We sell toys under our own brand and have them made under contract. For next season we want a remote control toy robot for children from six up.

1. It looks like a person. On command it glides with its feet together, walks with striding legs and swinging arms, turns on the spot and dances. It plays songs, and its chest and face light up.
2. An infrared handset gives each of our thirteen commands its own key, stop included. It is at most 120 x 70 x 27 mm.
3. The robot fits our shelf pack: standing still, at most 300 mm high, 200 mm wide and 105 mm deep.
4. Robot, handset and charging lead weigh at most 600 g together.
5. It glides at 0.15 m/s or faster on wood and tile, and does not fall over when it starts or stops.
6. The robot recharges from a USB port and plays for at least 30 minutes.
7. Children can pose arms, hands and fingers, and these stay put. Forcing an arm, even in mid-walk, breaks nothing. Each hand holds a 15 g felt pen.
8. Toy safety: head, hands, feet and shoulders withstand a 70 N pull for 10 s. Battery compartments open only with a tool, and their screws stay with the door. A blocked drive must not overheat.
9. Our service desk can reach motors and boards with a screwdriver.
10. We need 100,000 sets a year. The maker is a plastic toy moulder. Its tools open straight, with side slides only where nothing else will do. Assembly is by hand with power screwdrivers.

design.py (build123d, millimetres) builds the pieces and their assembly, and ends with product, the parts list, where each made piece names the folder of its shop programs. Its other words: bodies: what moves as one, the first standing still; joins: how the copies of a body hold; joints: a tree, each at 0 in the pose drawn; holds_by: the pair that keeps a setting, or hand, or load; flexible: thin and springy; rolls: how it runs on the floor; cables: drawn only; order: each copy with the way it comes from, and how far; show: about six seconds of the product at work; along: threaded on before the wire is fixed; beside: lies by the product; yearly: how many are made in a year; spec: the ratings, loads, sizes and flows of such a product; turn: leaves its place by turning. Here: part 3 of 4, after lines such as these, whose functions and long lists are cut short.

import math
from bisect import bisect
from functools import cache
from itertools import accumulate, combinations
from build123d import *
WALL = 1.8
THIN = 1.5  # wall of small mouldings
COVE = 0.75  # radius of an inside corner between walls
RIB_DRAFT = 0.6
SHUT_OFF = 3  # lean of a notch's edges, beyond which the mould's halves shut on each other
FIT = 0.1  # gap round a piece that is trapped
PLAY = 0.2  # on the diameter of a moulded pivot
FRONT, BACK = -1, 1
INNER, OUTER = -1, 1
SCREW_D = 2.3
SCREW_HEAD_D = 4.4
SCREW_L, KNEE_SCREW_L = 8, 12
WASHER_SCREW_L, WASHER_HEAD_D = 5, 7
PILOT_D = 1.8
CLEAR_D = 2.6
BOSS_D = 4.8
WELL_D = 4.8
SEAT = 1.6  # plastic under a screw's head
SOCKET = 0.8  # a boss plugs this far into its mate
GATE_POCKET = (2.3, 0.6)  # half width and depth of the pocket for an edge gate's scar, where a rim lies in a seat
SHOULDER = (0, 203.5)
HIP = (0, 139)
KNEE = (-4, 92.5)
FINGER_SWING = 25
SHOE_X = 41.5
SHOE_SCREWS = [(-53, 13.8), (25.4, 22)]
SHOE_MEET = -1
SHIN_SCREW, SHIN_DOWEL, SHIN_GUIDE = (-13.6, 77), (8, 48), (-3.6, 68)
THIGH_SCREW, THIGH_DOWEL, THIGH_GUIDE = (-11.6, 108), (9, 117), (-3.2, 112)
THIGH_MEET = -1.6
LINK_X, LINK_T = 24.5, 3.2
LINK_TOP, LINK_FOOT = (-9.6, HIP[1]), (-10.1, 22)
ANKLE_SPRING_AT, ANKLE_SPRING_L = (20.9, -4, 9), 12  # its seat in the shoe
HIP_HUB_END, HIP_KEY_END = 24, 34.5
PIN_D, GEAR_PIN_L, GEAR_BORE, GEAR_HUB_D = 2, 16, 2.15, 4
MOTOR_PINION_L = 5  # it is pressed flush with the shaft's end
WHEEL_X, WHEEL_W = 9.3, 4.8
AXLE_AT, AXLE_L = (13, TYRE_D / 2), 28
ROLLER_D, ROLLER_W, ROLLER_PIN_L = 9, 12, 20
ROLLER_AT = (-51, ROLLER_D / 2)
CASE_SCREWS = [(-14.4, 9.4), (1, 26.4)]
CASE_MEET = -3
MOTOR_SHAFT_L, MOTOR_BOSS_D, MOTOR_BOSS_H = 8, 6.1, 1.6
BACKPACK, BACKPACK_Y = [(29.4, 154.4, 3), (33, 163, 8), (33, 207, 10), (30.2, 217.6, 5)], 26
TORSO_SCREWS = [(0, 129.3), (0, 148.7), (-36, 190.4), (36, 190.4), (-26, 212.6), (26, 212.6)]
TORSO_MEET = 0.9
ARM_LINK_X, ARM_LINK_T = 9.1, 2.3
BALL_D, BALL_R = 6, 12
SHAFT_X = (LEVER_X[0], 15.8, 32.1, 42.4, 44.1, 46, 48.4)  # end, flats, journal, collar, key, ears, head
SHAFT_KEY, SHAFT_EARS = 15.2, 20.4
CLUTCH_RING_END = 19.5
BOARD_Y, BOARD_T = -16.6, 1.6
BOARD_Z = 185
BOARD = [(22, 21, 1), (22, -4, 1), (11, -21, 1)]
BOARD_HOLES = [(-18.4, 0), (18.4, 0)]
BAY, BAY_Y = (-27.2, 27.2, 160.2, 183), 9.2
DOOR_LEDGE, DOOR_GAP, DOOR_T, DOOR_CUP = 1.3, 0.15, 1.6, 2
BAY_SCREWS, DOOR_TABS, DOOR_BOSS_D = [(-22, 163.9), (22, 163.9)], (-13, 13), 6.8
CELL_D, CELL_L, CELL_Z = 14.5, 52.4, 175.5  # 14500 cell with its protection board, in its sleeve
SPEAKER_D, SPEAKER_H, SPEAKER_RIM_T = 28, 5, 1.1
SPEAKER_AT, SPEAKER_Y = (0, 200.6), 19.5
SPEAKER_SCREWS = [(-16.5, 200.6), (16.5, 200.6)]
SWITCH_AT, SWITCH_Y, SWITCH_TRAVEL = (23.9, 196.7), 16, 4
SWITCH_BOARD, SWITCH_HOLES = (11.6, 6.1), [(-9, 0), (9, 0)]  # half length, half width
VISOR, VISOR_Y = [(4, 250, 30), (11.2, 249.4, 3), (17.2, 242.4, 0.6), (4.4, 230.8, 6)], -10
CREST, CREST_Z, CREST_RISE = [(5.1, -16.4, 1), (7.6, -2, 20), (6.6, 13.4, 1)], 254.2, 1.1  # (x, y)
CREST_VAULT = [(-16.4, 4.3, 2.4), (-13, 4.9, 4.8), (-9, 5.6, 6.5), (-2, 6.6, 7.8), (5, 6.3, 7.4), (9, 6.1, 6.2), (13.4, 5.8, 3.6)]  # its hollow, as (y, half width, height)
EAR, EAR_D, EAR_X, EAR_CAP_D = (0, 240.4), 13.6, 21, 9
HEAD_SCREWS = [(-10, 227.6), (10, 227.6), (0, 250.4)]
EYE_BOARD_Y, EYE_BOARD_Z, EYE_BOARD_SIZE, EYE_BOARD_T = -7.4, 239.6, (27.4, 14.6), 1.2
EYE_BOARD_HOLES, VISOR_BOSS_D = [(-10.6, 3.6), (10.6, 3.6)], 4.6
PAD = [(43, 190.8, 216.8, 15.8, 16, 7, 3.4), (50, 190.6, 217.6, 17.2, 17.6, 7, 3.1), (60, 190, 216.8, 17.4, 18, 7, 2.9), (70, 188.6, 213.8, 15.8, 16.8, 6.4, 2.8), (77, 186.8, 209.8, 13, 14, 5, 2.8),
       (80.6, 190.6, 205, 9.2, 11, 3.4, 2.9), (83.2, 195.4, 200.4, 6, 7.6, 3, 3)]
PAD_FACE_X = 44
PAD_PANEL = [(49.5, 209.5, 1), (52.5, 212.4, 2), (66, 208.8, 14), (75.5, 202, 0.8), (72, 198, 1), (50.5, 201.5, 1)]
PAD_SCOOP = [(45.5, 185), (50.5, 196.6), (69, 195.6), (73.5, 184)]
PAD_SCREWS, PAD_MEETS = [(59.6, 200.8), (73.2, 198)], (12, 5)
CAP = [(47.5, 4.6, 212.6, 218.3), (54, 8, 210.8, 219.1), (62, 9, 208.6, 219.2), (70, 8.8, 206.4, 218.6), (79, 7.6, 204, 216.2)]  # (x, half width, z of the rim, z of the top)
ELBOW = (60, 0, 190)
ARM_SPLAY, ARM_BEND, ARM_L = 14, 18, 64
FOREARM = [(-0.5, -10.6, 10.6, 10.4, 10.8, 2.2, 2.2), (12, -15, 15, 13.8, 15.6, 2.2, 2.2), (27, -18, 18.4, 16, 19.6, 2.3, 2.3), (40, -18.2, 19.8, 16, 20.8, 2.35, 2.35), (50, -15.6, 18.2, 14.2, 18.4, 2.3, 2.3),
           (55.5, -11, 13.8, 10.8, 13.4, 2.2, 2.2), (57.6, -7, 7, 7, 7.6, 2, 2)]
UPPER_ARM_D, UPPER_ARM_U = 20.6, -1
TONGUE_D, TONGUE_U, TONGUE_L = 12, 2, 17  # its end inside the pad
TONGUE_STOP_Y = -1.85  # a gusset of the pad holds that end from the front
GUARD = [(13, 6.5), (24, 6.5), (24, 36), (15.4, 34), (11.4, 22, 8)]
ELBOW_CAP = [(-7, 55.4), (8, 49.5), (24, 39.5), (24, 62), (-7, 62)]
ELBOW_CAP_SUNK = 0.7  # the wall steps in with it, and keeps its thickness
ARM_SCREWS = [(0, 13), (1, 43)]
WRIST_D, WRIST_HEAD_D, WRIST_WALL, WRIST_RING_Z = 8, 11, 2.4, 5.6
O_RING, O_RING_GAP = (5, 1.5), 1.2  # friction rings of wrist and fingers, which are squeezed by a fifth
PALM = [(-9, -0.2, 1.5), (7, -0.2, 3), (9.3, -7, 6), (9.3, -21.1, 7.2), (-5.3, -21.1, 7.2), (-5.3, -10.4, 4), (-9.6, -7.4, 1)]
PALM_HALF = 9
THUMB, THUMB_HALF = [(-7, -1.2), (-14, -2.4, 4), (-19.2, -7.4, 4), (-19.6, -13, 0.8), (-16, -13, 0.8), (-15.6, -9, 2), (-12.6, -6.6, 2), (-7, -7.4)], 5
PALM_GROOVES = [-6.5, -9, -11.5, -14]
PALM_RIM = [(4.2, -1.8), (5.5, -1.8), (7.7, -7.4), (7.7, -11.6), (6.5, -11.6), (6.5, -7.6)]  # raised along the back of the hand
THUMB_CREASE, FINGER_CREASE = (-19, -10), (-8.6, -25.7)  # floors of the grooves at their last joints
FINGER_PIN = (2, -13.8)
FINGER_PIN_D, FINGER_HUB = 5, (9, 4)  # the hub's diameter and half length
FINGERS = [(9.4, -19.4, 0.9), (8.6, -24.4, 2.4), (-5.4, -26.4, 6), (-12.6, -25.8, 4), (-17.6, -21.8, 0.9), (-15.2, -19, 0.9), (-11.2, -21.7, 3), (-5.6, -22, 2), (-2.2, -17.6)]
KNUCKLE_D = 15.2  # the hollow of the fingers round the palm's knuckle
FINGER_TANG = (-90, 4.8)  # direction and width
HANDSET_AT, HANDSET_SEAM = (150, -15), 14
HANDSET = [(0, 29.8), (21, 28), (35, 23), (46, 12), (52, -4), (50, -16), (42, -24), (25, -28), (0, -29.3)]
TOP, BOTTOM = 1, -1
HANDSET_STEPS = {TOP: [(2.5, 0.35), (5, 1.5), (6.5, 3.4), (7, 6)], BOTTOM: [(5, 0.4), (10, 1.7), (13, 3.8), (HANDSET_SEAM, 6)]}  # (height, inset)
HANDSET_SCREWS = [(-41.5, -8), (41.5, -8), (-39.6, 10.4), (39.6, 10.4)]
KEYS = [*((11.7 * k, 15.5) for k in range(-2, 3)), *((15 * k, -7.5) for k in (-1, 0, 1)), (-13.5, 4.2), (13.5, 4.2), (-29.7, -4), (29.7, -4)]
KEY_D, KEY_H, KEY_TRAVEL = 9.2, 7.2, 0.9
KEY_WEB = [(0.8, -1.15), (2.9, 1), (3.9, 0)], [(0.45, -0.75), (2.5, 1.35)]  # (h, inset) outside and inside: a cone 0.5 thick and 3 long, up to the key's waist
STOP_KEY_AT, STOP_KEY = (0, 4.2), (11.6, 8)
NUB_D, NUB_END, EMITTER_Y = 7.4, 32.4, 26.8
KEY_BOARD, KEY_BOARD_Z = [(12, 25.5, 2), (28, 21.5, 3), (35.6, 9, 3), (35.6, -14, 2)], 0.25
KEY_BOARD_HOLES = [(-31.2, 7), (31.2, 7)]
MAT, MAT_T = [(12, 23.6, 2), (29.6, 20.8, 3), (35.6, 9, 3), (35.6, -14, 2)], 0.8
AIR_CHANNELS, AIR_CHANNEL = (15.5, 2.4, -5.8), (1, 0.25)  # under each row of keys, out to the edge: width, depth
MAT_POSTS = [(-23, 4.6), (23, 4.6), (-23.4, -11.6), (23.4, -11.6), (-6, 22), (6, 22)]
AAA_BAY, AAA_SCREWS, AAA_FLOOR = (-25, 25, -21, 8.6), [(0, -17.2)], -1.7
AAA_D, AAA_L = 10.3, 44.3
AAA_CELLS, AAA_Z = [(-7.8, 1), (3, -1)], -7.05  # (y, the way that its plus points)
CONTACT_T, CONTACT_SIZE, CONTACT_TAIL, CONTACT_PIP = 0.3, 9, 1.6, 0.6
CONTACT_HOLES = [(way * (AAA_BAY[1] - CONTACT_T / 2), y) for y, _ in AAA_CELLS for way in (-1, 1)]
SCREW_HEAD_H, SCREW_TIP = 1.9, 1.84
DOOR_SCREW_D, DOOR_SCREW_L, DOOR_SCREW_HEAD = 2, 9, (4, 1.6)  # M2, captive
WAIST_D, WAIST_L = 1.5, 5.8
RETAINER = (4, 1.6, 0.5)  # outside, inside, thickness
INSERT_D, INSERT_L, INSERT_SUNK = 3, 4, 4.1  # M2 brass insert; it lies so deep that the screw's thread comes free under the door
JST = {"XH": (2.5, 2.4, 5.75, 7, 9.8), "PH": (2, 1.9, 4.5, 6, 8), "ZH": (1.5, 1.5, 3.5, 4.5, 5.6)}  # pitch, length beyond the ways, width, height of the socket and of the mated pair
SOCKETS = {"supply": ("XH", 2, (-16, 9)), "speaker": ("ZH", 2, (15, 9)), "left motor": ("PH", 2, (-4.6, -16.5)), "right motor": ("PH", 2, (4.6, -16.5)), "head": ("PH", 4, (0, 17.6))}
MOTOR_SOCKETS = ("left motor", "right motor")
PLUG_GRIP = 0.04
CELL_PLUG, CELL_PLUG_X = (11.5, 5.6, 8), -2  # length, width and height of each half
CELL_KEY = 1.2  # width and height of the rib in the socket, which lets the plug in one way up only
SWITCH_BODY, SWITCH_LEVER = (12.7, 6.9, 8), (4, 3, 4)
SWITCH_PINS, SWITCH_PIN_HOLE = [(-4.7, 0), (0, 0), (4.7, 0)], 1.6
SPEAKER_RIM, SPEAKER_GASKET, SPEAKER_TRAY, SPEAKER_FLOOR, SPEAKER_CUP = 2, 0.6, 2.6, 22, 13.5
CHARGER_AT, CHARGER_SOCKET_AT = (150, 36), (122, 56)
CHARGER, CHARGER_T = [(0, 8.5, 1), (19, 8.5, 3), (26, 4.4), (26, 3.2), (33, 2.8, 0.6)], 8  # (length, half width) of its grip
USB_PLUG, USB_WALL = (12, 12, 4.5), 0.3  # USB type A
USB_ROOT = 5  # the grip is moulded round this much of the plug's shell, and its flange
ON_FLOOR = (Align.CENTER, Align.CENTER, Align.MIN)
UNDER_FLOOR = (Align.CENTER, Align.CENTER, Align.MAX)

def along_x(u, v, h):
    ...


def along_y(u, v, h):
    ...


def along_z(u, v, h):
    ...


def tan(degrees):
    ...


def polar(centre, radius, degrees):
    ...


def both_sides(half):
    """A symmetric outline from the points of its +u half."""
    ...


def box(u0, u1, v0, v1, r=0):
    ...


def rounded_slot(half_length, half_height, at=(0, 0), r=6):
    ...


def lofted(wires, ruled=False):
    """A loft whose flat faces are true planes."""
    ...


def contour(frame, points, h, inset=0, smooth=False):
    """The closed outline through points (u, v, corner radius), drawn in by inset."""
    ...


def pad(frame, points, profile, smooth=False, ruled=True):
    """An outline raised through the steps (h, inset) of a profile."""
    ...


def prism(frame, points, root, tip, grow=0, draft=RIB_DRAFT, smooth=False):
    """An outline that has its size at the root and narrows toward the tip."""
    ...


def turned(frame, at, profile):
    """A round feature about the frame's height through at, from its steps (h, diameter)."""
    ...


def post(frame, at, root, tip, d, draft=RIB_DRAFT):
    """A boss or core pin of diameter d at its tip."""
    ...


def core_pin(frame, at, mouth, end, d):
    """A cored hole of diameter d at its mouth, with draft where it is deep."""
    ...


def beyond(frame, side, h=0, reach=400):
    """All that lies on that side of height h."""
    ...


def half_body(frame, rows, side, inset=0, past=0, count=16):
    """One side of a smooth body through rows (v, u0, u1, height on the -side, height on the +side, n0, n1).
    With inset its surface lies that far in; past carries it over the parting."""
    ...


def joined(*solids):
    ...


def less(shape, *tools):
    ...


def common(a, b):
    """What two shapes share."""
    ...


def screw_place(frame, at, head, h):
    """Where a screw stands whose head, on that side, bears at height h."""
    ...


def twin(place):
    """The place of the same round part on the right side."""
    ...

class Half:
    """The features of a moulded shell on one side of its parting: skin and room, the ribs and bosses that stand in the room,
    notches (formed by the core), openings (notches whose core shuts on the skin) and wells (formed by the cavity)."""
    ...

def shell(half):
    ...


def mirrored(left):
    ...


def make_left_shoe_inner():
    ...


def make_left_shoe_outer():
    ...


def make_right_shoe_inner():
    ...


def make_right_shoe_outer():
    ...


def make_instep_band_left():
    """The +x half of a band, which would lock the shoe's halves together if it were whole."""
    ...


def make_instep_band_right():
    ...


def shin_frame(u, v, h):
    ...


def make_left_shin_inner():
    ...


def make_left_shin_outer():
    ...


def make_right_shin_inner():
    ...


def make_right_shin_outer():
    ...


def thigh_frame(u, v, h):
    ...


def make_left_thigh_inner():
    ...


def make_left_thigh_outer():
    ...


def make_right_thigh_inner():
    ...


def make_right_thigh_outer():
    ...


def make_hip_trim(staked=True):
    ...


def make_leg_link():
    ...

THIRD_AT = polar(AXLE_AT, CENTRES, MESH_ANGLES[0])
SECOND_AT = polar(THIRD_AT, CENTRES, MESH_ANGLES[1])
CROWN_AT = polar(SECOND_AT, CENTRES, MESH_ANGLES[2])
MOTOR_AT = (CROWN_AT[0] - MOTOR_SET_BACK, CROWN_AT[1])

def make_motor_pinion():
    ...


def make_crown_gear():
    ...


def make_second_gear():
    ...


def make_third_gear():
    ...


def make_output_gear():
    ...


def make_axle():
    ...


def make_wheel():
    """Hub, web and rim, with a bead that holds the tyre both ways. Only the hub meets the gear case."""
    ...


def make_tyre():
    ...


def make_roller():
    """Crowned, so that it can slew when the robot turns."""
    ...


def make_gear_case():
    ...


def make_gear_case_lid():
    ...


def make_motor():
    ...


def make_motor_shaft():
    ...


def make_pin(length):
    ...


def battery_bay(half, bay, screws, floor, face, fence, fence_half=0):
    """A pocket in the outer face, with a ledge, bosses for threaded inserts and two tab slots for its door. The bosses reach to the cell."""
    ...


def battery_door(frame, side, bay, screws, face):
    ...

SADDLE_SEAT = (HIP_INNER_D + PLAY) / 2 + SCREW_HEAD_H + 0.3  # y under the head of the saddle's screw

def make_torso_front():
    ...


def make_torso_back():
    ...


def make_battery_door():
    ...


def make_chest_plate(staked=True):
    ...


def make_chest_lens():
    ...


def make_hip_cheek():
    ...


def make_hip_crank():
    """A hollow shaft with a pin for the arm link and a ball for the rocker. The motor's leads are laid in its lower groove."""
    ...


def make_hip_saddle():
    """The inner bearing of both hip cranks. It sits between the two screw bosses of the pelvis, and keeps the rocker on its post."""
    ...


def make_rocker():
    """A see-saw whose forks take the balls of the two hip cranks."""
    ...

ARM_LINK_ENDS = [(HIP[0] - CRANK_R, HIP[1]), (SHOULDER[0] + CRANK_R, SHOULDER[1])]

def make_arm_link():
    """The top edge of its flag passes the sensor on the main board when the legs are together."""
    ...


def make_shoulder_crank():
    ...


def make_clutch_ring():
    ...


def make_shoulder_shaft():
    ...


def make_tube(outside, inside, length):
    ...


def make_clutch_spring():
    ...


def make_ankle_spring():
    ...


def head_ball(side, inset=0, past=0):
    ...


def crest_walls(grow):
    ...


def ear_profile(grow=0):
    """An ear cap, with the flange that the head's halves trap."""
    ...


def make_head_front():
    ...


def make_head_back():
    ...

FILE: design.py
def visor_frame(u, v, h):
    return Vector(u, VISOR_Y + h, v)


@cache
def visor():
    outline = both_sides(VISOR)
    half = Half(visor_frame, FRONT, common(head_ball(FRONT, -0.2), prism(visor_frame, outline, 0, -20)), common(head_ball(FRONT, THIN - 0.2), prism(visor_frame, outline, 0.5, -20, -1.3)))
    for x, z in EYE_BOARD_HOLES:
        half.boss((x, EYE_BOARD_Z + z), EYE_BOARD_Y - VISOR_Y, VISOR_BOSS_D)
    return half


def make_visor():
    return shell(visor())


def crest_frame(u, v, h):
    return Vector(u, v, CREST_Z + h)


def crest():
    skull = joined(head_ball(FRONT, -CREST_RISE), head_ball(BACK, -CREST_RISE))
    vault = half_body(crest_frame, [(y, -wide, wide, high, high, 4, 4) for y, wide, high in CREST_VAULT], 1, past=0.5)
    between_ends = prism(crest_frame, box(-12, 12, CREST[0][1], CREST[-1][1]), -1, 12, -0.6, 7)
    return Half(crest_frame, 1, common(skull, crest_walls(0)), common(vault, between_ends))


def make_crest():
    return shell(crest())


def make_ear_cap():
    with BuildPart() as cap:
        add(turned(along_x, (0, 0), [*ear_profile(), (EAR_X + 0.6, EAR_CAP_D - 3), (EAR_X + 0.8, 0)]))
        add(post(along_x, (0, 0), EAR_X - 4, EAR_X - 0.9, EAR_CAP_D - 3), mode=Mode.SUBTRACT)
        flat = ear_profile()[0][1] / 2 - GATE_POCKET[1]  # on the flange, for the gate
        add(prism(along_x, box(flat, flat + 2, -5, 5), EAR_X - 4, EAR_X - 2, draft=0), mode=Mode.SUBTRACT)
    return cap.part


# ---------------------------------------------------------------- shoulder, arm and hand


def arm_place(way):
    return Pos(way * ELBOW[0], *ELBOW[1:]) * Rot(0, -way * ARM_SPLAY, 0) * Rot(-ARM_BEND, 0, 0) * Pos(0, 0, -ARM_L)


def pad_frame(u, v, h):
    return Vector(v, h, u)


def cap_frame(u, v, h):
    (x0, _, z0, _), (x1, _, z1, _) = CAP[0], CAP[-1]
    return Vector(u, v, z0 + (z1 - z0) * (u - x0) / (x1 - x0) + h)


def cap_form(inset=0, past=0):
    wires = []
    for k, (x, wide, rim, top) in enumerate(CAP):
        lean = {0: 1, len(CAP) - 1: -1}.get(k, 0)
        half = [(wide - inset, rim - 2), (wide - 1.3 - inset, top - 1.6 - inset * 0.5), (wide - 2.8 - inset * 0.4, top - inset)]
        wires.append(Wire.make_polygon([(x + lean * (inset + (z - rim) * 0.14), y, z) for y, z in both_sides(half)]))
    return common(lofted(wires), beyond(cap_frame, 1, -past))


def cap_flange(grow=0):
    return prism(cap_frame, box(56, 68, -9.9, 9.9, 1), -grow, 1.2 + grow, grow, 0)


def shoulder_cap():
    return Half(cap_frame, 1, joined(cap_form(), cap_flange()), cap_form(THIN, 0.5))


def make_shoulder_cap():
    return shell(shoulder_cap())


def pad_form(side, inset=0, past=0):
    face = PAD_FACE_X + inset
    body = common(half_body(pad_frame, PAD, side, inset, past), prism(along_z, [(face, -side), (face + 30 * tan(RIB_DRAFT), side * 30), (PAD[-1][0] - inset - 0.6, side * 30), (PAD[-1][0] - inset - 0.1, -side)], 180, 225, draft=0))
    low, high = PAD_SCOOP[0][1] + 3 + inset * 0.6, PAD_SCOOP[1][1] + inset * 0.6
    slope = prism(along_x, [(side * (11.6 - inset * 0.8), low), (side * (17.8 - inset * 0.8), high), (side * 25, high), (side * 25, low - 4), (side * (11.6 - inset * 0.8), low - 4)], 40, 80, draft=0)
    return less(body, common(slope, prism(along_y, PAD_SCOOP, side * 26, side * 8, 0.2 + max(inset, 0))))


@cache
def shoulder(side):
    _, _, _, _, key, ears, head = SHAFT_X
    panel = common(half_body(pad_frame, PAD, side, -0.5), prism(along_y, PAD_PANEL, side * 8, side * 22))
    half = Half(along_y, side, joined(pad_form(side), panel), pad_form(side, WALL, 0.5))
    for at, meet in zip(PAD_SCREWS, PAD_MEETS):
        half.screw(at, BACK, meet)
    half.rib(box(head + 0.3, head + 1.7, SHOULDER[1] - 16, SHOULDER[1] + 16), side * 7)
    x, z = PAD_SCREWS[0]  # the arm hangs on this boss, so it is gusseted
    half.rib(box(head + 1, x, z - 0.6, z + 0.6), 11.6 if side == BACK else -7.6)
    if side == FRONT:
        half.rib(box(x - 0.6, x + 0.6, z - 14, z), -10.6)
        half.rib(box(x - 0.7, x + 0.7, z + 1, z + 5.6), TONGUE_STOP_Y)
    for x in (56.5, 66):
        half.rib(box(x, x + 1.3, cap_frame(x, 0, -3).Z, cap_frame(x + 1.3, 0, -0.1).Z), side * 6.8)
    half.notches += [prism(along_x, rounded_slot(SHAFT_KEY / 2 + 0.05, SHAFT_KEY / 2 + 0.05, SHOULDER, 3), key - 2, ears + 0.2, draft=0),
                     prism(along_x, rounded_slot(SHAFT_EARS / 2 + FIT, SHAFT_KEY / 2 + FIT, SHOULDER, 3), ears - 0.05, head + FIT, draft=0),
                     cap_flange(FIT)]
    half.notch(box(key - 2, key + FIT, SHOULDER[1] - SHAFT_KEY / 2 - FIT, SHOULDER[1] + SHAFT_KEY / 2 + FIT), side * 5)  # the mouth leans; the flats behind it are parallel
    x, wide, rim, top = CAP[-1]
    half.openings += [cap_form(-FIT, FIT), prism(along_y, box(x - 2, x + 3, rim + 1.2, top), -side * 0.4, side * (wide - 0.6), wide * tan(RIB_DRAFT))]
    half.notches.append(common(arm_place(1) * post(along_z, (UPPER_ARM_U, 0), ARM_L - 10, ARM_L + 10, UPPER_ARM_D + 2 * FIT, 0), beyond(along_z, -1, ELBOW[2] + 6)))
    return half

@cache
def make_left_shoulder_front():
    return shell(shoulder(FRONT))


@cache
def make_left_shoulder_back():
    return shell(shoulder(BACK))


def make_right_shoulder_front():
    return mirrored(make_left_shoulder_front())


def make_right_shoulder_back():
    return mirrored(make_left_shoulder_back())


def arm_form(side, inset=0):
    """Forearm, upper arm and the tongue that the pad's screw boss runs through."""
    past = 0.5 * bool(inset)
    own, base = beyond(along_y, side, -side * past), WRIST_WALL * bool(inset)
    forearm = common(half_body(along_y, FOREARM, side, inset, past), prism(along_x, [(-side, base), (side * 30, base + 30 * tan(RIB_DRAFT)), (side * 30, 80), (-side, 80)], -30, 30, draft=0))
    forearm = less(forearm, less(prism(along_y, ELBOW_CAP, side * 24, -side, 0.2 + inset), half_body(along_y, FOREARM, side, inset + ELBOW_CAP_SUNK, 2)))
    upper = turned(along_z, (UPPER_ARM_U, 0), [(46, UPPER_ARM_D - 2 * inset), (ARM_L + 3.4 - 1.6 * inset, UPPER_ARM_D - 2 * inset), (ARM_L + 5 - 1.6 * inset, 6)])
    tongue = turned(along_z, (TONGUE_U, 0), [(ARM_L, TONGUE_D - 2 * inset), (ARM_L + TONGUE_L - 0.3 - inset, TONGUE_D - 2 * inset), (ARM_L + TONGUE_L - inset, 2)])
    return joined(forearm, common(joined(upper, tongue), own))


@cache
def arm(side):
    guard = common(half_body(along_y, FOREARM, side, -0.8), prism(along_y, GUARD, 0, side * 22))
    half = Half(along_y, side, joined(arm_form(side), guard), arm_form(side, WALL))
    for at in ARM_SCREWS:
        half.screw(at, BACK, -1)
    half.rib(box(-16, 16, WRIST_RING_Z - 0.8, WRIST_RING_Z + 0.8), 0)
    half.notches += [post(along_z, (0, 0), -1, WRIST_WALL + 1, WRIST_D + PLAY, 0), post(along_z, (0, 0), WRIST_RING_Z - 1.2, WRIST_RING_Z + 1.2, O_RING[0] + FIT + 2 * O_RING_GAP, 0)]
    boss = arm_place(1).inverse() * Axis(along_y(*PAD_SCREWS[0], 0), (0, 1, 0)).location
    spot, way = boss.position, Plane(boss).z_dir
    spot += way * ((side * (TONGUE_D / 2 - 1) - spot.Y) / way.Y)
    half.window(box(spot.X - 2.65, spot.X + 2.65, spot.Z - 3.25, spot.Z + 3.25, 2.6), side * 2)
    return half


@cache
def make_left_arm_front():
    return shell(arm(FRONT))


@cache
def make_left_arm_back():
    return shell(arm(BACK))


def make_right_arm_front():
    return mirrored(make_left_arm_front())


def make_right_arm_back():
    return mirrored(make_left_arm_back())


def tang(turn, grow=0):
    """Outline of the bar from the fingers' hub to their roots."""
    angle, width = FINGER_TANG
    return [polar(polar(FINGER_PIN, r, angle + turn), width / 2 + grow, angle + turn + way * 90) for r, way in ((0, -1), (9.6, -1), (9.6, 1), (0, 1))]


def crease(floor, degrees, side):
    """A V groove across a finger, open in that direction."""
    return prism(along_y, [floor, polar(floor, 2, degrees - 45), polar(floor, 2, degrees + 45)], side * PALM_HALF, 0, 0.1)


@cache
def palm(side):
    own, top, seat = beyond(along_y, side), side * PALM_HALF, O_RING[0] + FIT
    grooves = [prism(along_y, [(8.9, z), (10.2, z + 1.2), (10.2, z - 1.2)], top + side, -side, 0.1) for z in PALM_GROOVES]
    block = less(pad(along_y, PALM, [(0, 0), (top - side * 1.2, 0.15), (top, 1.2)]), *grooves)
    thumb = less(pad(along_y, THUMB, [(0, 0), (side * (THUMB_HALF - 0.6), 0.1), (side * THUMB_HALF, 0.7)]), crease(THUMB_CREASE, 180, side))
    rim = pad(along_y, PALM_RIM, [(top - side * 0.6, -0.1), (top + side * 0.5, 0.15)])
    wrist = turned(along_z, (0, 0), [(-1, WRIST_D), (WRIST_WALL + 0.3, WRIST_D), (WRIST_WALL + 0.35, WRIST_HEAD_D), (WRIST_WALL + 1.8, WRIST_HEAD_D), (WRIST_WALL + 1.85, seat),
                                     *((WRIST_RING_Z + z, seat + d) for z, d in ((0.85, 0), (0.9, 0.7), (1.4, 0.7), (1.9, -0.2), (1.95, -3)))])
    ring = turned(along_y, FINGER_PIN, [(top - side, 8.4), (top + side * 0.5, 7.6)])
    half = Half(along_y, side, joined(block, thumb, common(wrist, own), ring, rim), prism(along_y, PALM, -side * 0.5, top - side * THIN, -THIN - 0.1))
    if side == BACK:
        half.screw(FINGER_PIN, BACK, FINGER_HUB[1] + FIT + SOCKET)
    else:
        half.ribs.append(turned(along_y, FINGER_PIN, [(half.far, 8.7), (-FINGER_HUB[1] - FIT, 7.8), (-FINGER_HUB[1] - FIT, FINGER_PIN_D), (FINGER_HUB[1] + FIT + SOCKET, BOSS_D)]))
        half.notches.append(core_pin(along_y, FINGER_PIN, 5.2, top + THIN, PILOT_D))
        half.wells.append(post(along_y, FINGER_PIN, half.far, top - 0.1, WELL_D, 0))
    half.dowel((-3, -5), FRONT)
    half.notches.append(post(along_z, (0, 0), -3, WRIST_WALL + 0.4, WRIST_D - 3.2, 0))
    shut, wide = tang(0, 0.05), tang(FINGER_SWING, 0.05)
    half.notches.append(prism(along_y, [*shut[:2], *wide[2:]], -side * 0.4, side * (FINGER_HUB[1] + 0.2), 0.4 * tan(SHUT_OFF), SHUT_OFF).cut(post(along_y, FINGER_PIN, -10, 10, 8, 0)))
    return half


def make_palm():
    return shell(palm(FRONT))


def make_palm_cover():
    return shell(palm(BACK))


def make_fingers():
    d, hub = FINGER_HUB
    with BuildPart() as fingers:
        for side in (FRONT, BACK):
            add(pad(along_y, FINGERS, [(0, 0), (side * (PALM_HALF - 1.2), 0.12), (side * (PALM_HALF - 0.4), 0.8)]))
            add(crease(FINGER_CREASE, -90, side), mode=Mode.SUBTRACT)
        add(turned(along_y, FINGER_PIN, [(-PALM_HALF, KNUCKLE_D + 0.3), (0, KNUCKLE_D), (PALM_HALF, KNUCKLE_D + 0.3)]), mode=Mode.SUBTRACT)
        for side in (FRONT, BACK):
            add([prism(along_y, tang(0), 0, side * hub, draft=SHUT_OFF), post(along_y, FINGER_PIN, 0, side * hub, d, 1)])
        floor = O_RING_GAP - hub - 2 * FIT
        add(turned(along_y, FINGER_PIN, [(-hub - 1, d + 0.4), (floor, d + 0.3), (floor, FINGER_PIN_D + PLAY), (hub + FIT + SOCKET, BOSS_D + PLAY)]), mode=Mode.SUBTRACT)
    return fingers.part


# ---------------------------------------------------------------- handset


def handset_form(side, inset=0):
    steps = [(side * (h - inset * up), d + inset * across) for (h, d), up, across in zip(HANDSET_STEPS[side], (0.2, 0.55, 0.9, 1), (1, 0.85, 0.45, 0.15))]
    return pad(along_z, both_sides(HANDSET), [(-0.5 * side * bool(inset), inset - 0.05 * bool(inset)), *steps], smooth=True, ruled=False)


def key_form(at, size, profile):
    """A round or oval key through the steps (h, inset) over its board."""
    wires = [Wire.make_ellipse(size[0] / 2 - inset, size[1] / 2 - inset, Plane((*at, KEY_BOARD_Z + BOARD_T + h))) for h, inset in profile if size[0] != size[1]]
    return lofted(wires, ruled=True) if wires else turned(along_z, at, [(KEY_BOARD_Z + BOARD_T + h, size[0] - 2 * inset) for h, inset in profile])


def keys(profile):
    return [key_form(STOP_KEY_AT, STOP_KEY, profile), *(key_form(at, (KEY_D, KEY_D), profile) for at in KEYS)]


@cache
def handset(side):
    nub = turned(along_y, (0, 0), [(EMITTER_Y + 1.6, NUB_D + 1.6), (NUB_END - 0.6, NUB_D), (NUB_END, NUB_D - 1.4)])
    half = Half(along_z, side, joined(handset_form(side), common(nub, beyond(along_z, side))), handset_form(side, WALL))
    for at in HANDSET_SCREWS:
        half.screw(at, BOTTOM, -3)
    half.notches.append(turned(along_y, (0, 0), [(EMITTER_Y - 0.5, 6), (EMITTER_Y + 1.05, 6), (EMITTER_Y + 1.05, 5.1), (NUB_END + 1, 5.1)]))  # 5 mm lamp
    if side == TOP:
        half.wells += keys([(8, -0.3), (2.9, -0.2)])
        for at in MAT_POSTS:
            half.post(at, KEY_BOARD_Z + BOARD_T + MAT_T, 2)
    else:
        battery_bay(half, AAA_BAY, AAA_SCREWS, AAA_FLOOR, -HANDSET_SEAM, AAA_CELLS[0][0] - AAA_D / 2 - 0.25, 12)
        for at in KEY_BOARD_HOLES:
            half.boss(at, KEY_BOARD_Z)
        for x, y in CONTACT_HOLES:
            x -= math.copysign(0.5, x)
            half.wells.append(prism(along_z, box(x - 0.65, x + 0.65, y - 1.2, y + 1.2), AAA_FLOOR - 1, AAA_FLOOR + THIN + 0.3, draft=0))
    return half


def make_handset_top():
    return shell(handset(TOP))


def make_handset_bottom():
    return shell(handset(BOTTOM))


def make_handset_door():
    return battery_door(along_z, BOTTOM, AAA_BAY, AAA_SCREWS, -HANDSET_SEAM)


def make_key_mat():
    """Silicone of 40 Shore A. Each key stands on a thin cone that gives way at 1.8 N, above a post whose end is coated with conductive carbon ink."""
    (outside, inside), (wide, deep), underside = KEY_WEB, AIR_CHANNEL, KEY_BOARD_Z + BOARD_T
    with BuildPart() as mat:
        with BuildSketch(Plane.XY.offset(underside)):
            add(Face(contour(along_z, both_sides(MAT), 0)))
            with Locations(*KEY_BOARD_HOLES):
                Circle(SCREW_HEAD_D / 2 + 0.3, mode=Mode.SUBTRACT)
        extrude(amount=MAT_T)
        add(keys([*outside, (KEY_H - 0.5, 0.1), (KEY_H, 0.9)]))
        add(keys([(-0.1, inside[0][1]), *inside]), mode=Mode.SUBTRACT)
        add([prism(along_z, box(-40, 40, y - wide / 2, y + wide / 2), underside - 0.1, underside + deep, draft=0) for y in AIR_CHANNELS], mode=Mode.SUBTRACT)
        add([post(along_z, at, underside + KEY_H / 2, underside + KEY_TRAVEL, 4) for at in (STOP_KEY_AT, *KEYS)])
    return mat.part


# ---------------------------------------------------------------- boards and bought parts


def make_board(outline, thickness, *holes):
    """A bare board; holes are (diameter, places)."""
    with BuildPart() as board:
        with BuildSketch():
            add(Face(contour(along_z, outline, 0)))
            for d, places in holes:
                with Locations(*places):
                    Circle(d / 2, mode=Mode.SUBTRACT)
        extrude(amount=thickness)
    return board.part


def make_main_board():
    return make_board(both_sides(BOARD), BOARD_T, (CLEAR_D, BOARD_HOLES))


def make_eye_board():
    return make_board(rounded_slot(EYE_BOARD_SIZE[0] / 2, EYE_BOARD_SIZE[1] / 2, r=1), EYE_BOARD_T, (CLEAR_D, EYE_BOARD_HOLES))


def make_switch_board():
    return make_board(rounded_slot(*SWITCH_BOARD, r=3), BOARD_T, (CLEAR_D, SWITCH_HOLES), (SWITCH_PIN_HOLE, SWITCH_PINS))


def make_key_board():
    return make_board(both_sides(KEY_BOARD), BOARD_T, (CLEAR_D, KEY_BOARD_HOLES), (CONTACT_TAIL + 0.3, CONTACT_HOLES))


def cross_recessed(profile):
    """A screw from its steps (z, diameter)."""
    with BuildPart() as screw:
        add(turned(along_z, (0, 0), profile))
        for plane in (Plane.XZ, Plane.YZ):
            with BuildSketch(plane):
                Polygon((-0.4, 0.6), (0.4, 0.6), (1.3, 2), (-1.3, 2), align=None)
            extrude(amount=0.25, both=True, mode=Mode.SUBTRACT)
    return screw.part


def make_screw(length, washer=0):
    """A tapping screw, with a pan or a washer head."""
    rim = [(0, washer), (0.6, washer), (0.6, SCREW_HEAD_D)] if washer else [(0, SCREW_HEAD_D)]
    return cross_recessed([(-length, 0.5), (SCREW_TIP - length, SCREW_D), (0, SCREW_D), *rim, (1.1, SCREW_HEAD_D), (SCREW_HEAD_H, 2.9)])


def make_door_screw():
    """Its waist runs in a retainer under the door, which its thread can't pass."""
    d, high = DOOR_SCREW_HEAD
    return cross_recessed([(-DOOR_SCREW_L, WAIST_D), (0.25 - DOOR_SCREW_L, DOOR_SCREW_D), (-WAIST_L, DOOR_SCREW_D), (-WAIST_L, WAIST_D), (0, WAIST_D), (0, d), (1, d), (high, 2.8)])


def make_insert():
    with BuildPart() as insert:
        Cylinder(INSERT_D / 2, INSERT_L, align=UNDER_FLOOR)
        Hole(DOOR_SCREW_D / 2)
    return insert.part


def make_o_ring():
    inside, cord = O_RING
    with BuildPart() as ring:
        Torus((inside + cord) / 2, cord / 2)
    return ring.part


def make_plug(circuit, grip=PLUG_GRIP):
    series, ways, _ = SOCKETS[circuit]
    pitch, ends, wide, high, mated = JST[series]
    with BuildPart() as plug:
        with Locations((0, 0, 1.2)):
            Box(pitch * ways + ends - 1.2 + grip, wide - 1.2 + grip, high - 1.2, align=ON_FLOOR)
        with Locations((0, wide / 2 - 0.3, 2.5)):  # key
            Box(pitch * (ways - 1) - 0.8, 0.6, high - 2.5, align=ON_FLOOR)
        with Locations((0, 0, high)):
            Box(pitch * ways + ends - 0.1, wide, mated - high, align=ON_FLOOR)
    return plug.part


def make_socket(circuit):
    series, ways, _ = SOCKETS[circuit]
    pitch, ends, wide, high, _ = JST[series]
    plug = make_plug(circuit, grip=0)
    with BuildPart() as socket:
        Box(pitch * ways + ends, wide, high, align=ON_FLOOR)
        add(plug, mode=Mode.SUBTRACT)
    return socket.part


def make_cell_plug():
    length, wide, high = CELL_PLUG
    with BuildPart() as plug:
        Box(length, high, wide, align=(Align.MAX, Align.CENTER, Align.CENTER))
        Box(length - 3, high - 1.6 + PLUG_GRIP, wide - 1.6 + PLUG_GRIP, align=(Align.MIN, Align.CENTER, Align.CENTER))
        chamfer(plug.faces().sort_by(Axis.X)[-1].edges(), 0.4)
        with Locations((0, 0, (wide - 1.6) / 2)):  # keyway
            Box(length - 3, CELL_KEY + 2 * FIT, 2 * (CELL_KEY + FIT), align=(Align.MIN, Align.CENTER, Align.CENTER), mode=Mode.SUBTRACT)
    return plug.part


def make_cell_socket():
    length, wide, high = CELL_PLUG
    with BuildPart() as socket:
        Box(length, high, wide, align=(Align.MIN, Align.CENTER, Align.CENTER))
        Box(length - 3, high - 1.6, wide - 1.6, align=(Align.MIN, Align.CENTER, Align.CENTER), mode=Mode.SUBTRACT)
        with Locations((0, 0, (wide - 1.6) / 2)):  # key
            Box(length - 3, CELL_KEY, CELL_KEY, align=(Align.MIN, Align.CENTER, Align.MAX))
    return socket.part


def make_charger():
    """The grip of the USB plug, which holds the charging circuit."""
    with BuildPart() as grip:
        add(pad(along_z, [*((x, -y, *r) for x, y, *r in CHARGER), *reversed(CHARGER)], [(0, 1), (1.2, 0), (CHARGER_T - 1.2, 0), (CHARGER_T, 1)]))
        add(Pos(0, 0, CHARGER_T / 2) * make_charger_shell(), mode=Mode.SUBTRACT)
    return grip.part


def make_charger_shell():
    length, wide, high = USB_PLUG
    with BuildPart() as plug:
        with Locations((USB_ROOT, 0, 0)):
            Box(2, wide + 2, high)
        with Locations((-length, 0, 0)):
            Box(length + USB_ROOT, wide, high, align=(Align.MIN, Align.CENTER, Align.CENTER))
            Box(length - 3, wide - 2 * USB_WALL, high / 2 - USB_WALL, align=(Align.MIN, Align.CENTER, Align.MIN), mode=Mode.SUBTRACT)
        with Locations((-length / 2, 0, high / 2)):
            with GridLocations(0, wide / 2, 1, 2):
                Box(2, 2.5, 3 * USB_WALL, mode=Mode.SUBTRACT)
    return plug.part


def make_cell():
    with BuildPart() as cell:
        Cylinder(CELL_D / 2, CELL_L)
        fillet(cell.edges().filter_by(GeomType.CIRCLE), 1)
    return cell.part


def make_aaa_cell():
    with BuildPart() as cell:
        add(turned(along_z, (0, 0), [(0, AAA_D - 0.8), (0.5, AAA_D), (AAA_L - 1.7, AAA_D), (AAA_L - 1.2, AAA_D - 0.8), (AAA_L - 1.2, 3.7), (AAA_L, 3.7)]))
    return cell.part


def make_contact(sprung):
    """A plate with a solder tail along +y, and a pip or a conical spring along +z."""
    fitted = 2 * (AAA_BAY[1] - CONTACT_T) - AAA_L - CONTACT_PIP
    with BuildPart() as contact:
        Box(CONTACT_SIZE, CONTACT_SIZE, CONTACT_T, align=ON_FLOOR)
        Box(CONTACT_TAIL, KEY_BOARD_Z + BOARD_T - AAA_Z - 0.1, CONTACT_T, align=(Align.CENTER, Align.MIN, Align.MIN))
        if sprung:
            with BuildLine() as coil:
                Helix(fitted / 3, fitted, 3.2, center=(0, 0, CONTACT_T + 0.1), cone_angle=-18)
            with BuildSketch(Plane(coil.line @ 0, z_dir=coil.line % 0)):
                Circle(0.25)
            sweep(is_frenet=True)
        else:
            add(turned(along_z, (0, 0), [(0.1, 4.4), (CONTACT_T + CONTACT_PIP, 3)]))
    return contact.part


def make_emitter():
    with BuildPart() as lamp:
        with BuildSketch(Plane.XZ):
            with BuildLine():
                Polyline((0, 8.6), (0, 0), (2.9, 0), (2.9, 1), (2.5, 1), (2.5, 6.1))
                RadiusArc((2.5, 6.1), (0, 8.6), -2.5)
            make_face()
        revolve(axis=Axis.Z)
        with Locations((-1.27, 0), (1.27, 0)):
            Box(0.5, 0.5, 4, align=UNDER_FLOOR)
    return lamp.part


def make_switch():
    """A slide switch as it stands on its board; the lever slides along x."""
    length, wide, high = SWITCH_BODY
    with BuildPart() as switch:
        Box(length - 0.4, wide - 0.4, high, align=ON_FLOOR)
        with Locations((0, 0, high)):
            Box(length, wide, high - 0.8, align=UNDER_FLOOR)
            Box(SWITCH_LEVER[0] + SWITCH_TRAVEL + 0.2, SWITCH_LEVER[1] + 0.2, 1, align=UNDER_FLOOR, mode=Mode.SUBTRACT)
        with Locations(*SWITCH_PINS):
            Box(1.2, 0.4, 3.2, align=UNDER_FLOOR)
    return switch.part


def make_switch_lever():
    with BuildPart() as lever:
        with Locations((-SWITCH_TRAVEL / 2, 0, SWITCH_BODY[2] - 0.95)):  # switched off
            Box(*SWITCH_LEVER[:2], SWITCH_LEVER[2] + 0.95, align=ON_FLOOR)
    return lever.part


def make_speaker_basket():
    a, b, g = SPEAKER_D / 2 - SPEAKER_RIM - 0.8, SPEAKER_FLOOR / 2, -SPEAKER_GASKET
    with BuildPart() as basket:
        with BuildSketch(Plane.XZ):
            Polygon((0, -SPEAKER_TRAY - 0.5), (b + 0.4, -SPEAKER_TRAY - 0.5), (a + 0.5, g - 0.5), (SPEAKER_D / 2, g - 0.5), (SPEAKER_D / 2, g), (a, g), (b, -SPEAKER_TRAY), (0, -SPEAKER_TRAY), align=None)
        revolve(axis=Axis.Z)
        with PolarLocations((SPEAKER_CUP + SPEAKER_FLOOR) / 4, 6):
            Hole(1.1)
        with Locations((0, 0, -SPEAKER_TRAY)):
            Cylinder(SPEAKER_CUP / 2, SPEAKER_H - SPEAKER_TRAY, align=UNDER_FLOOR)
        fillet(basket.edges().group_by(Axis.Z)[0], 0.5)
    return basket.part


def make_speaker_cone():
    a, g, c, low = SPEAKER_D / 2 - SPEAKER_RIM, -SPEAKER_GASKET, SPEAKER_CUP * 0.36, 0.6 - SPEAKER_TRAY
    with BuildPart() as cone:
        with BuildSketch(Plane.XZ):
            line = [(a, g), (a - 2.6, g), (c, low), (c / 2, low + 0.9), (0, low + 1.2)]
            Polygon(*reversed(line), *((r, z + 0.25) for r, z in line), align=None)
        revolve(axis=Axis.Z)
    return cone.part


def make_speaker_gasket():
    with BuildPart() as gasket:
        Cylinder(SPEAKER_D / 2, SPEAKER_GASKET, align=UNDER_FLOOR)
        Hole(SPEAKER_D / 2 - SPEAKER_RIM)
    return gasket.part


SPEAKER_TAGS = [(way * 1.4, -(SPEAKER_FLOOR + SPEAKER_CUP) / 4, -SPEAKER_TRAY - 1.1) for way in (-1, 1)]


def make_speaker_terminals():
    with BuildPart() as terminals:
        with Locations((0, *SPEAKER_TAGS[0][1:])):
            Box(5.2, 3.6, 0.6, align=ON_FLOOR)
        with Locations(*SPEAKER_TAGS):
            Cylinder(1, 0.4)
    return terminals.part


# ---------------------------------------------------------------- places

SIDES = {1: "left", -1: "right"}
BOARD_PLACE = Location(Plane((0, BOARD_Y, BOARD_Z), x_dir=(-1, 0, 0), z_dir=(0, 1, 0)))
EYE_PLACE = Pos(0, EYE_BOARD_Y + EYE_BOARD_T, EYE_BOARD_Z) * Rot(90, 0, 0)
SPEAKER_PLACE = Location(Plane(along_y(*SPEAKER_AT, SPEAKER_Y), x_dir=(-1, 0, 0), z_dir=(0, 1, 0)))
SWITCH_BOARD_PLACE = Location(Plane(along_y(*SWITCH_AT, SWITCH_Y - BOARD_T), x_dir=(0, 0, 1), z_dir=(0, 1, 0)))
SWITCH_PLACE = SWITCH_BOARD_PLACE * Pos(0, 0, BOARD_T)
CELL_PLACE = Pos(0, BAY_Y + CELL_D / 2, CELL_Z) * Rot(0, 90, 0)
CELL_PLUG_PLACE = Pos(CELL_PLUG_X, BAY_Y + CELL_PLUG[2] / 2, BAY[2] + COVE + CELL_PLUG[1] / 2) * Rot(0, 0, 180)
CHARGER_PLACE = Pos(*CHARGER_AT, 0)
CHARGER_SOCKET_PLACE = Pos(*CHARGER_SOCKET_AT, CELL_PLUG[1] / 2)
HANDSET_PLACE = Pos(*HANDSET_AT, HANDSET_SEAM)
LYING = Rot(0, 90, 0)
O_RING_PLACES = [Pos(0, 0, WRIST_RING_Z), Pos(FINGER_PIN[0], -FINGER_HUB[1] - FIT + (O_RING_GAP - FIT) / 2, FINGER_PIN[1]) * Rot(90, 0, 0)]


def foot(way, at=(0, 0), x=0):
    return Pos(way * SHOE_X + x, *at)


def on_axis(way, axis, x=0):
    """A part built along +x, pointing outward on that side."""
    return Pos(way * x, *axis) * Rot(0, 90 - 90 * way, 0)


def about_z(way):
    return Rot(0, 0, 90 - 90 * way)


def hand_place(way):
    return arm_place(way) * about_z(way)


def motor_place(way):
    return foot(way, MOTOR_AT) * Location(Plane((0, 0, 0), x_dir=(0, 0, 1), z_dir=(0, 1, 0)))


def socket_place(circuit):
    return BOARD_PLACE * Pos(*SOCKETS[circuit][2], BOARD_T)


def contact_place(y, way):
    return HANDSET_PLACE * Location(Plane((way * AAA_BAY[1], y, AAA_Z), x_dir=(0, -way, 0), z_dir=(-way, 0, 0)))


def closing(frame, at, head, meet=0):
    """The screw that draws two halves together."""
    return screw_place(frame, at, head, meet + head * SEAT)


def fastenings():
    """Every screw as (kind, what it fastens, place)."""
    rows = []
    for way, side in SIDES.items():
        limb = [*(("Screw", "shoe", Pos(SHOE_X, 0, 0) * closing(along_x, at, INNER, SHOE_MEET)) for at in SHOE_SCREWS),
                ("Knee screw", "shin", closing(along_x, KNEE, INNER, LINK_X - PLAY)), ("Screw", "shin", closing(shin_frame, SHIN_SCREW, INNER)),
                ("Washer screw", "link", screw_place(along_x, LINK_FOOT, OUTER, LINK_X + LINK_T + PLAY)),
                ("Screw", "thigh", closing(thigh_frame, THIGH_SCREW, INNER, THIGH_MEET)), ("Screw", "hip", closing(along_x, HIP, INNER, HIP_KEY_END)),
                *(("Screw", "shoulder", closing(along_y, at, BACK, meet)) for at, meet in zip(PAD_SCREWS, PAD_MEETS)),
                *(("Washer screw", name, screw_place(along_x, at, INNER, ARM_LINK_X - PLAY)) for name, at in zip(("hip pin", "shoulder pin"), ARM_LINK_ENDS)),
                ("Washer screw", "shaft", screw_place(along_x, SHOULDER, INNER, SHAFT_X[0]))]
        rows += [(kind, f"{side} {name}", place if way > 0 else twin(place)) for kind, name, place in limb]
        rows += [("Screw", f"{side} gear case", foot(way) * closing(along_x, at, INNER, CASE_MEET)) for at in CASE_SCREWS]
        rows += [("Screw", f"{side} arm", arm_place(way) * closing(along_y, (way * u, v), BACK, -1)) for u, v in ARM_SCREWS]
        rows.append(("Screw", f"{side} hand", hand_place(way) * closing(along_y, FINGER_PIN, BACK, FINGER_HUB[1] + FIT + SOCKET)))
    rows += [("Screw", "switch board", SWITCH_BOARD_PLACE * screw_place(along_z, at, -1, 0)) for at in SWITCH_HOLES]
    rows += [("Screw", "torso", closing(along_y, at, BACK, TORSO_MEET)) for at in TORSO_SCREWS]
    rows += [("Screw", "head", closing(along_y, at, BACK, 3)) for at in HEAD_SCREWS]
    rows += [("Screw", "eye board", EYE_PLACE * screw_place(along_z, at, -1, 0)) for at in EYE_BOARD_HOLES]
    rows += [("Screw", "main board", BOARD_PLACE * Pos(*at, BOARD_T)) for at in BOARD_HOLES]
    rows += [("Washer screw", "speaker", screw_place(along_y, at, FRONT, SPEAKER_Y - SPEAKER_RIM_T)) for at in SPEAKER_SCREWS]
    rows.append(("Screw", "saddle", screw_place(along_y, HIP, FRONT, SADDLE_SEAT)))
    rows += [("Door screw", "door", screw_place(along_y, at, BACK, BACKPACK_Y - DOOR_CUP)) for at in BAY_SCREWS]
    rows += [("Screw", "handset", HANDSET_PLACE * closing(along_z, at, BOTTOM, -3)) for at in HANDSET_SCREWS]
    rows += [("Screw", "key board", HANDSET_PLACE * Pos(*at, KEY_BOARD_Z + BOARD_T)) for at in KEY_BOARD_HOLES]
    rows += [("Door screw", "handset door", HANDSET_PLACE * screw_place(along_z, at, BOTTOM, DOOR_CUP - HANDSET_SEAM)) for at in AAA_SCREWS]
    return rows


SCREWS = {kind: [row[1:] for row in fastenings() if row[0] == kind] for kind in ("Screw", "Knee screw", "Washer screw", "Door screw")}

if __name__ == "__main__":
    hip_trim_, leg_link, arm_link = make_hip_trim(), make_leg_link(), make_arm_link()
    band_left, band_right = make_instep_band_left(), make_instep_band_right()
    case, case_lid, motor, motor_shaft, pinion = make_gear_case(), make_gear_case_lid(), make_motor(), make_motor_shaft(), make_motor_pinion()
    crown_gear, second_gear, third_gear, output_gear = make_crown_gear(), make_second_gear(), make_third_gear(), make_output_gear()
    axle, wheel, tyre, roller, gear_pin, roller_pin = make_axle(), make_wheel(), make_tyre(), make_roller(), make_pin(GEAR_PIN_L), make_pin(ROLLER_PIN_L)
    cheek, hip_crank, shoulder_crank, clutch_ring, shaft = make_hip_cheek(), make_hip_crank(), make_shoulder_crank(), make_clutch_ring(), make_shoulder_shaft()
    spring, ankle_spring, cap, ear = make_clutch_spring(), make_ankle_spring(), make_shoulder_cap(), make_ear_cap()
    palm_, palm_cover, fingers = make_palm(), make_palm_cover(), make_fingers()
    o_ring = make_o_ring()
    socket, plug, aaa_cell, contact_plate, contact_spring = make_socket("left motor"), make_plug("left motor"), make_aaa_cell(), make_contact(False), make_contact(True)
    screw, knee_screw, washer_screw = make_screw(SCREW_L), make_screw(KNEE_SCREW_L), make_screw(WASHER_SCREW_L, WASHER_HEAD_D)
    door_screw, retainer, insert = make_door_screw(), make_tube(*RETAINER), make_insert()
    assembly = Compound(children=[
        Pos() * make_torso_front(),  # Torso front-1
        Pos() * make_torso_back(),  # Torso back-1
        Pos() * make_chest_plate(),  # Chest plate-1
        Pos() * make_chest_lens(),  # Chest lens-1
        Pos() * make_battery_door(),  # Battery door-1
        Pos() * make_head_front(),  # Head front-1
        Pos() * make_head_back(),  # Head back-1
        Pos() * make_visor(),  # Visor-1
        Pos() * make_crest(),  # Crest-1
        *[on_axis(way, EAR) * ear for way in SIDES],  # Ear cap
        Pos() * make_left_shoulder_front(),  # Left shoulder front-1
        Pos() * make_left_shoulder_back(),  # Left shoulder back-1
        Pos() * make_right_shoulder_front(),  # Right shoulder front-1
        Pos() * make_right_shoulder_back(),  # Right shoulder back-1
        *[about_z(way) * cap for way in SIDES],  # Shoulder cap
        arm_place(1) * make_left_arm_front(),  # Left arm front-1
        arm_place(1) * make_left_arm_back(),  # Left arm back-1
        arm_place(-1) * make_right_arm_front(),  # Right arm front-1
        arm_place(-1) * make_right_arm_back(),  # Right arm back-1
        *[hand_place(way) * palm_ for way in SIDES],  # Palm
        *[hand_place(way) * palm_cover for way in SIDES],  # Palm cover
        *[hand_place(way) * fingers for way in SIDES],  # Fingers
        *[hand_place(way) * place * o_ring for way in SIDES for place in O_RING_PLACES],  # Friction ring
        Pos() * make_left_thigh_inner(),  # Left thigh inner-1
        Pos() * make_left_thigh_outer(),  # Left thigh outer-1
        Pos() * make_right_thigh_inner(),  # Right thigh inner-1
        Pos() * make_right_thigh_outer(),  # Right thigh outer-1
        *[about_z(way) * hip_trim_ for way in SIDES],  # Hip trim
        Pos() * make_left_shin_inner(),  # Left shin inner-1
        Pos() * make_left_shin_outer(),  # Left shin outer-1
        Pos() * make_right_shin_inner(),  # Right shin inner-1
        Pos() * make_right_shin_outer(),  # Right shin outer-1
        foot(1) * make_left_shoe_inner(),  # Left shoe inner-1
        foot(1) * make_left_shoe_outer(),  # Left shoe outer-1

        foot(-1) * make_right_shoe_inner(),  # Right shoe inner-1
        foot(-1) * make_right_shoe_outer(),  # Right shoe outer-1
        *[foot(way) * band_left for way in SIDES],  # Instep band left
        *[foot(way) * band_right for way in SIDES],  # Instep band right
        *[foot(way) * case for way in SIDES],  # Gear case
        *[foot(way) * case_lid for way in SIDES],  # Gear case lid
        *[motor_place(way) * motor for way in SIDES],  # Motor
        *[motor_place(way) * motor_shaft for way in SIDES],  # Motor shaft
        *[foot(way, MOTOR_AT) * Pos(0, MOTOR_SHAFT_L - MOTOR_PINION_L, 0) * Rot(0, 0, 90) * pinion for way in SIDES],  # Motor pinion
        *[foot(way, CROWN_AT) * crown_gear for way in SIDES],  # Crown gear
        *[foot(way, SECOND_AT) * second_gear for way in SIDES],  # Second gear
        *[foot(way, THIRD_AT) * third_gear for way in SIDES],  # Third gear
        *[foot(way, AXLE_AT) * output_gear for way in SIDES],  # Output gear
        *[foot(way, at, -GEAR_PIN_L / 2) * LYING * gear_pin for way in SIDES for at in (CROWN_AT, SECOND_AT, THIRD_AT)],  # Gear pin
        *[foot(way, AXLE_AT) * LYING * axle for way in SIDES],  # Axle
        *[foot(way) * on_axis(end, AXLE_AT, WHEEL_X) * wheel for way in SIDES for end in SIDES],  # Wheel
        *[foot(way) * on_axis(end, AXLE_AT, WHEEL_X) * tyre for way in SIDES for end in SIDES],  # Tyre
        *[foot(way) * on_axis(way, ROLLER_AT) * roller for way in SIDES],  # Roller
        *[foot(way, ROLLER_AT, -ROLLER_PIN_L / 2) * LYING * roller_pin for way in SIDES],  # Roller pin
        *[Pos(way * (LINK_X + LINK_T / 2), 0, 0) * leg_link for way in SIDES],  # Leg link
        *[Pos(way * ANKLE_SPRING_AT[0], *ANKLE_SPRING_AT[1:]) * Rot(-90, 0, 0) * ankle_spring for way in SIDES],  # Ankle spring
        *[on_axis(way, HIP) * cheek for way in SIDES],  # Hip cheek
        *[on_axis(way, HIP) * hip_crank for way in SIDES],  # Hip crank
        Pos(0, *HIP) * make_hip_saddle(),  # Hip saddle-1
        Pos(0, BALL_R, HIP[1]) * make_rocker(),  # Rocker-1
        *[Pos(way * (ARM_LINK_X + ARM_LINK_T / 2), 0, 0) * arm_link for way in SIDES],  # Arm link
        *[on_axis(way, SHOULDER) * shoulder_crank for way in SIDES],  # Shoulder crank
        *[on_axis(way, SHOULDER) * clutch_ring for way in SIDES],  # Clutch ring
        *[on_axis(way, SHOULDER, CLUTCH_RING_END) * LYING * spring for way in SIDES],  # Clutch spring
        *[on_axis(way, SHOULDER) * shaft for way in SIDES],  # Shoulder shaft
        BOARD_PLACE * make_main_board(),  # Main board-1
        *[socket_place(circuit) * socket for circuit in MOTOR_SOCKETS],  # Socket
        *[socket_place(circuit) * plug for circuit in MOTOR_SOCKETS],  # Plug
        socket_place("supply") * make_socket("supply"),  # Supply socket-1
        socket_place("supply") * make_plug("supply"),  # Supply plug-1
        socket_place("speaker") * make_socket("speaker"),  # Speaker socket-1
        socket_place("speaker") * make_plug("speaker"),  # Speaker plug-1
        socket_place("head") * make_socket("head"),  # Head socket-1
        socket_place("head") * make_plug("head"),  # Head plug-1
        EYE_PLACE * make_eye_board(),  # Eye board-1
        SPEAKER_PLACE * make_speaker_basket(),  # Speaker basket-1
        SPEAKER_PLACE * make_speaker_cone(),  # Speaker cone-1
        SPEAKER_PLACE * make_speaker_gasket(),  # Speaker gasket-1
        SPEAKER_PLACE * make_speaker_terminals(),  # Speaker terminals-1
        SWITCH_BOARD_PLACE * make_switch_board(),  # Switch board-1
        SWITCH_PLACE * make_switch(),  # Power switch-1
        SWITCH_PLACE * make_switch_lever(),  # Switch lever-1
        CELL_PLACE * make_cell(),  # Cell-1
        CELL_PLUG_PLACE * make_cell_plug(),  # Cell plug-1
        CELL_PLUG_PLACE * make_cell_socket(),  # Cell socket-1
        CHARGER_PLACE * make_charger(),  # Charger-1
        CHARGER_PLACE * Pos(0, 0, CHARGER_T / 2) * make_charger_shell(),  # Charger shell-1
        CHARGER_SOCKET_PLACE * make_cell_socket(),  # Charger socket-1
        HANDSET_PLACE * make_handset_top(),  # Handset top-1
        HANDSET_PLACE * make_handset_bottom(),  # Handset bottom-1
        HANDSET_PLACE * make_handset_door(),  # Handset door-1
        HANDSET_PLACE * make_key_mat(),  # Key mat-1
        HANDSET_PLACE * Pos(0, 0, KEY_BOARD_Z) * make_key_board(),  # Key board-1
        HANDSET_PLACE * Pos(0, EMITTER_Y, 0) * Rot(-90, 0, 0) * make_emitter(),  # Emitter-1
        *[contact_place(y, way) * contact_plate for y, way in AAA_CELLS],  # Contact plate
        *[contact_place(y, -way) * contact_spring for y, way in AAA_CELLS],  # Contact spring
        *[contact_place(y, way) * Pos(0, 0, CONTACT_T + CONTACT_PIP + AAA_L) * Rot(180, 0, 0) * aaa_cell for y, way in AAA_CELLS],  # Handset cell
        *[place * screw for _, place in SCREWS["Screw"]],  # Screw
        *[place * washer_screw for _, place in SCREWS["Washer screw"]],  # Washer screw
        *[place * knee_screw for _, place in SCREWS["Knee screw"]],  # Knee screw
        *[place * door_screw for _, place in SCREWS["Door screw"]],  # Door screw
        *[place * Pos(0, 0, -DOOR_T - INSERT_SUNK) * retainer for _, place in SCREWS["Door screw"]],  # Retainer
        *[place * Pos(0, 0, -DOOR_T - INSERT_SUNK) * insert for _, place in SCREWS["Door screw"]],  # Insert
    ])


# ---------------------------------------------------------------- product

WHITE, ORANGE, BLACK, IVORY = "#f4f5f8 plastic", "#ff5028 plastic", "#18181c plastic", "#e8e2d0 plastic"
MOTOR, SPEAKER, SWITCH = f"small brushed DC motor 130, 3.7 V, 13000 rpm, shaft {MOTOR_SHAFT_L} mm long", "small loudspeaker 28 x 5, 8 ohm, 0.5 W", "slide switch SPDT, 12.7 x 6.9, 4 mm travel, lever 4"
CHARGING_LEAD = "USB charging lead for one lithium-ion cell, 5 V in, 4.2 V and 300 mA out, constant current then constant voltage, polarised socket"
# The resistor and fuse in its bridge hold each motor to 1 A, of the 1.9 A that it would draw stalled; the peak is that at 1 A, the speed that under the robot's weight.
MOTOR_RPM, MOTOR_TORQUE, MOTOR_PEAK, GEAR_YIELD = 10000, 0.0007, 0.0018, 0.6
X, Y, Z = [1, 0, 0], [0, 1, 0], [0, 0, 1]
AHEAD, UNDER = [0, -1, 0], [0, 0, -1]


def made(material, finish, *names, **more):
    return {name: {"folder": name.lower().replace(" ", "_"), "material": material, "finish": finish, **more} for name in names}


def screws(*what):
    return [f"{kind}-{k}" for kind, rows in SCREWS.items() for k, (fastens, _) in enumerate(rows, 1) if fastens in what]


def xyz(vector):
    return [round(c, 4) for c in vector]


def spot(place, *point):
    return xyz((place * Pos(*point)).position)


def heading(place, *way):
    return xyz((place * Pos(*way)).position - place.position)


def put(copies, way=None, travel=30):
    return {"put": [copies] if isinstance(copies, str) else copies, **({"from": way, "travel": travel} if way else {})}


def group(name, *steps):
    return {"group": name, "steps": list(steps)}


def hinge(name, on, moves, at, axis=X, **more):
    return {"name": name, "type": "hinge", "on": on, "moves": moves, "at": at, "axis": axis, **more}
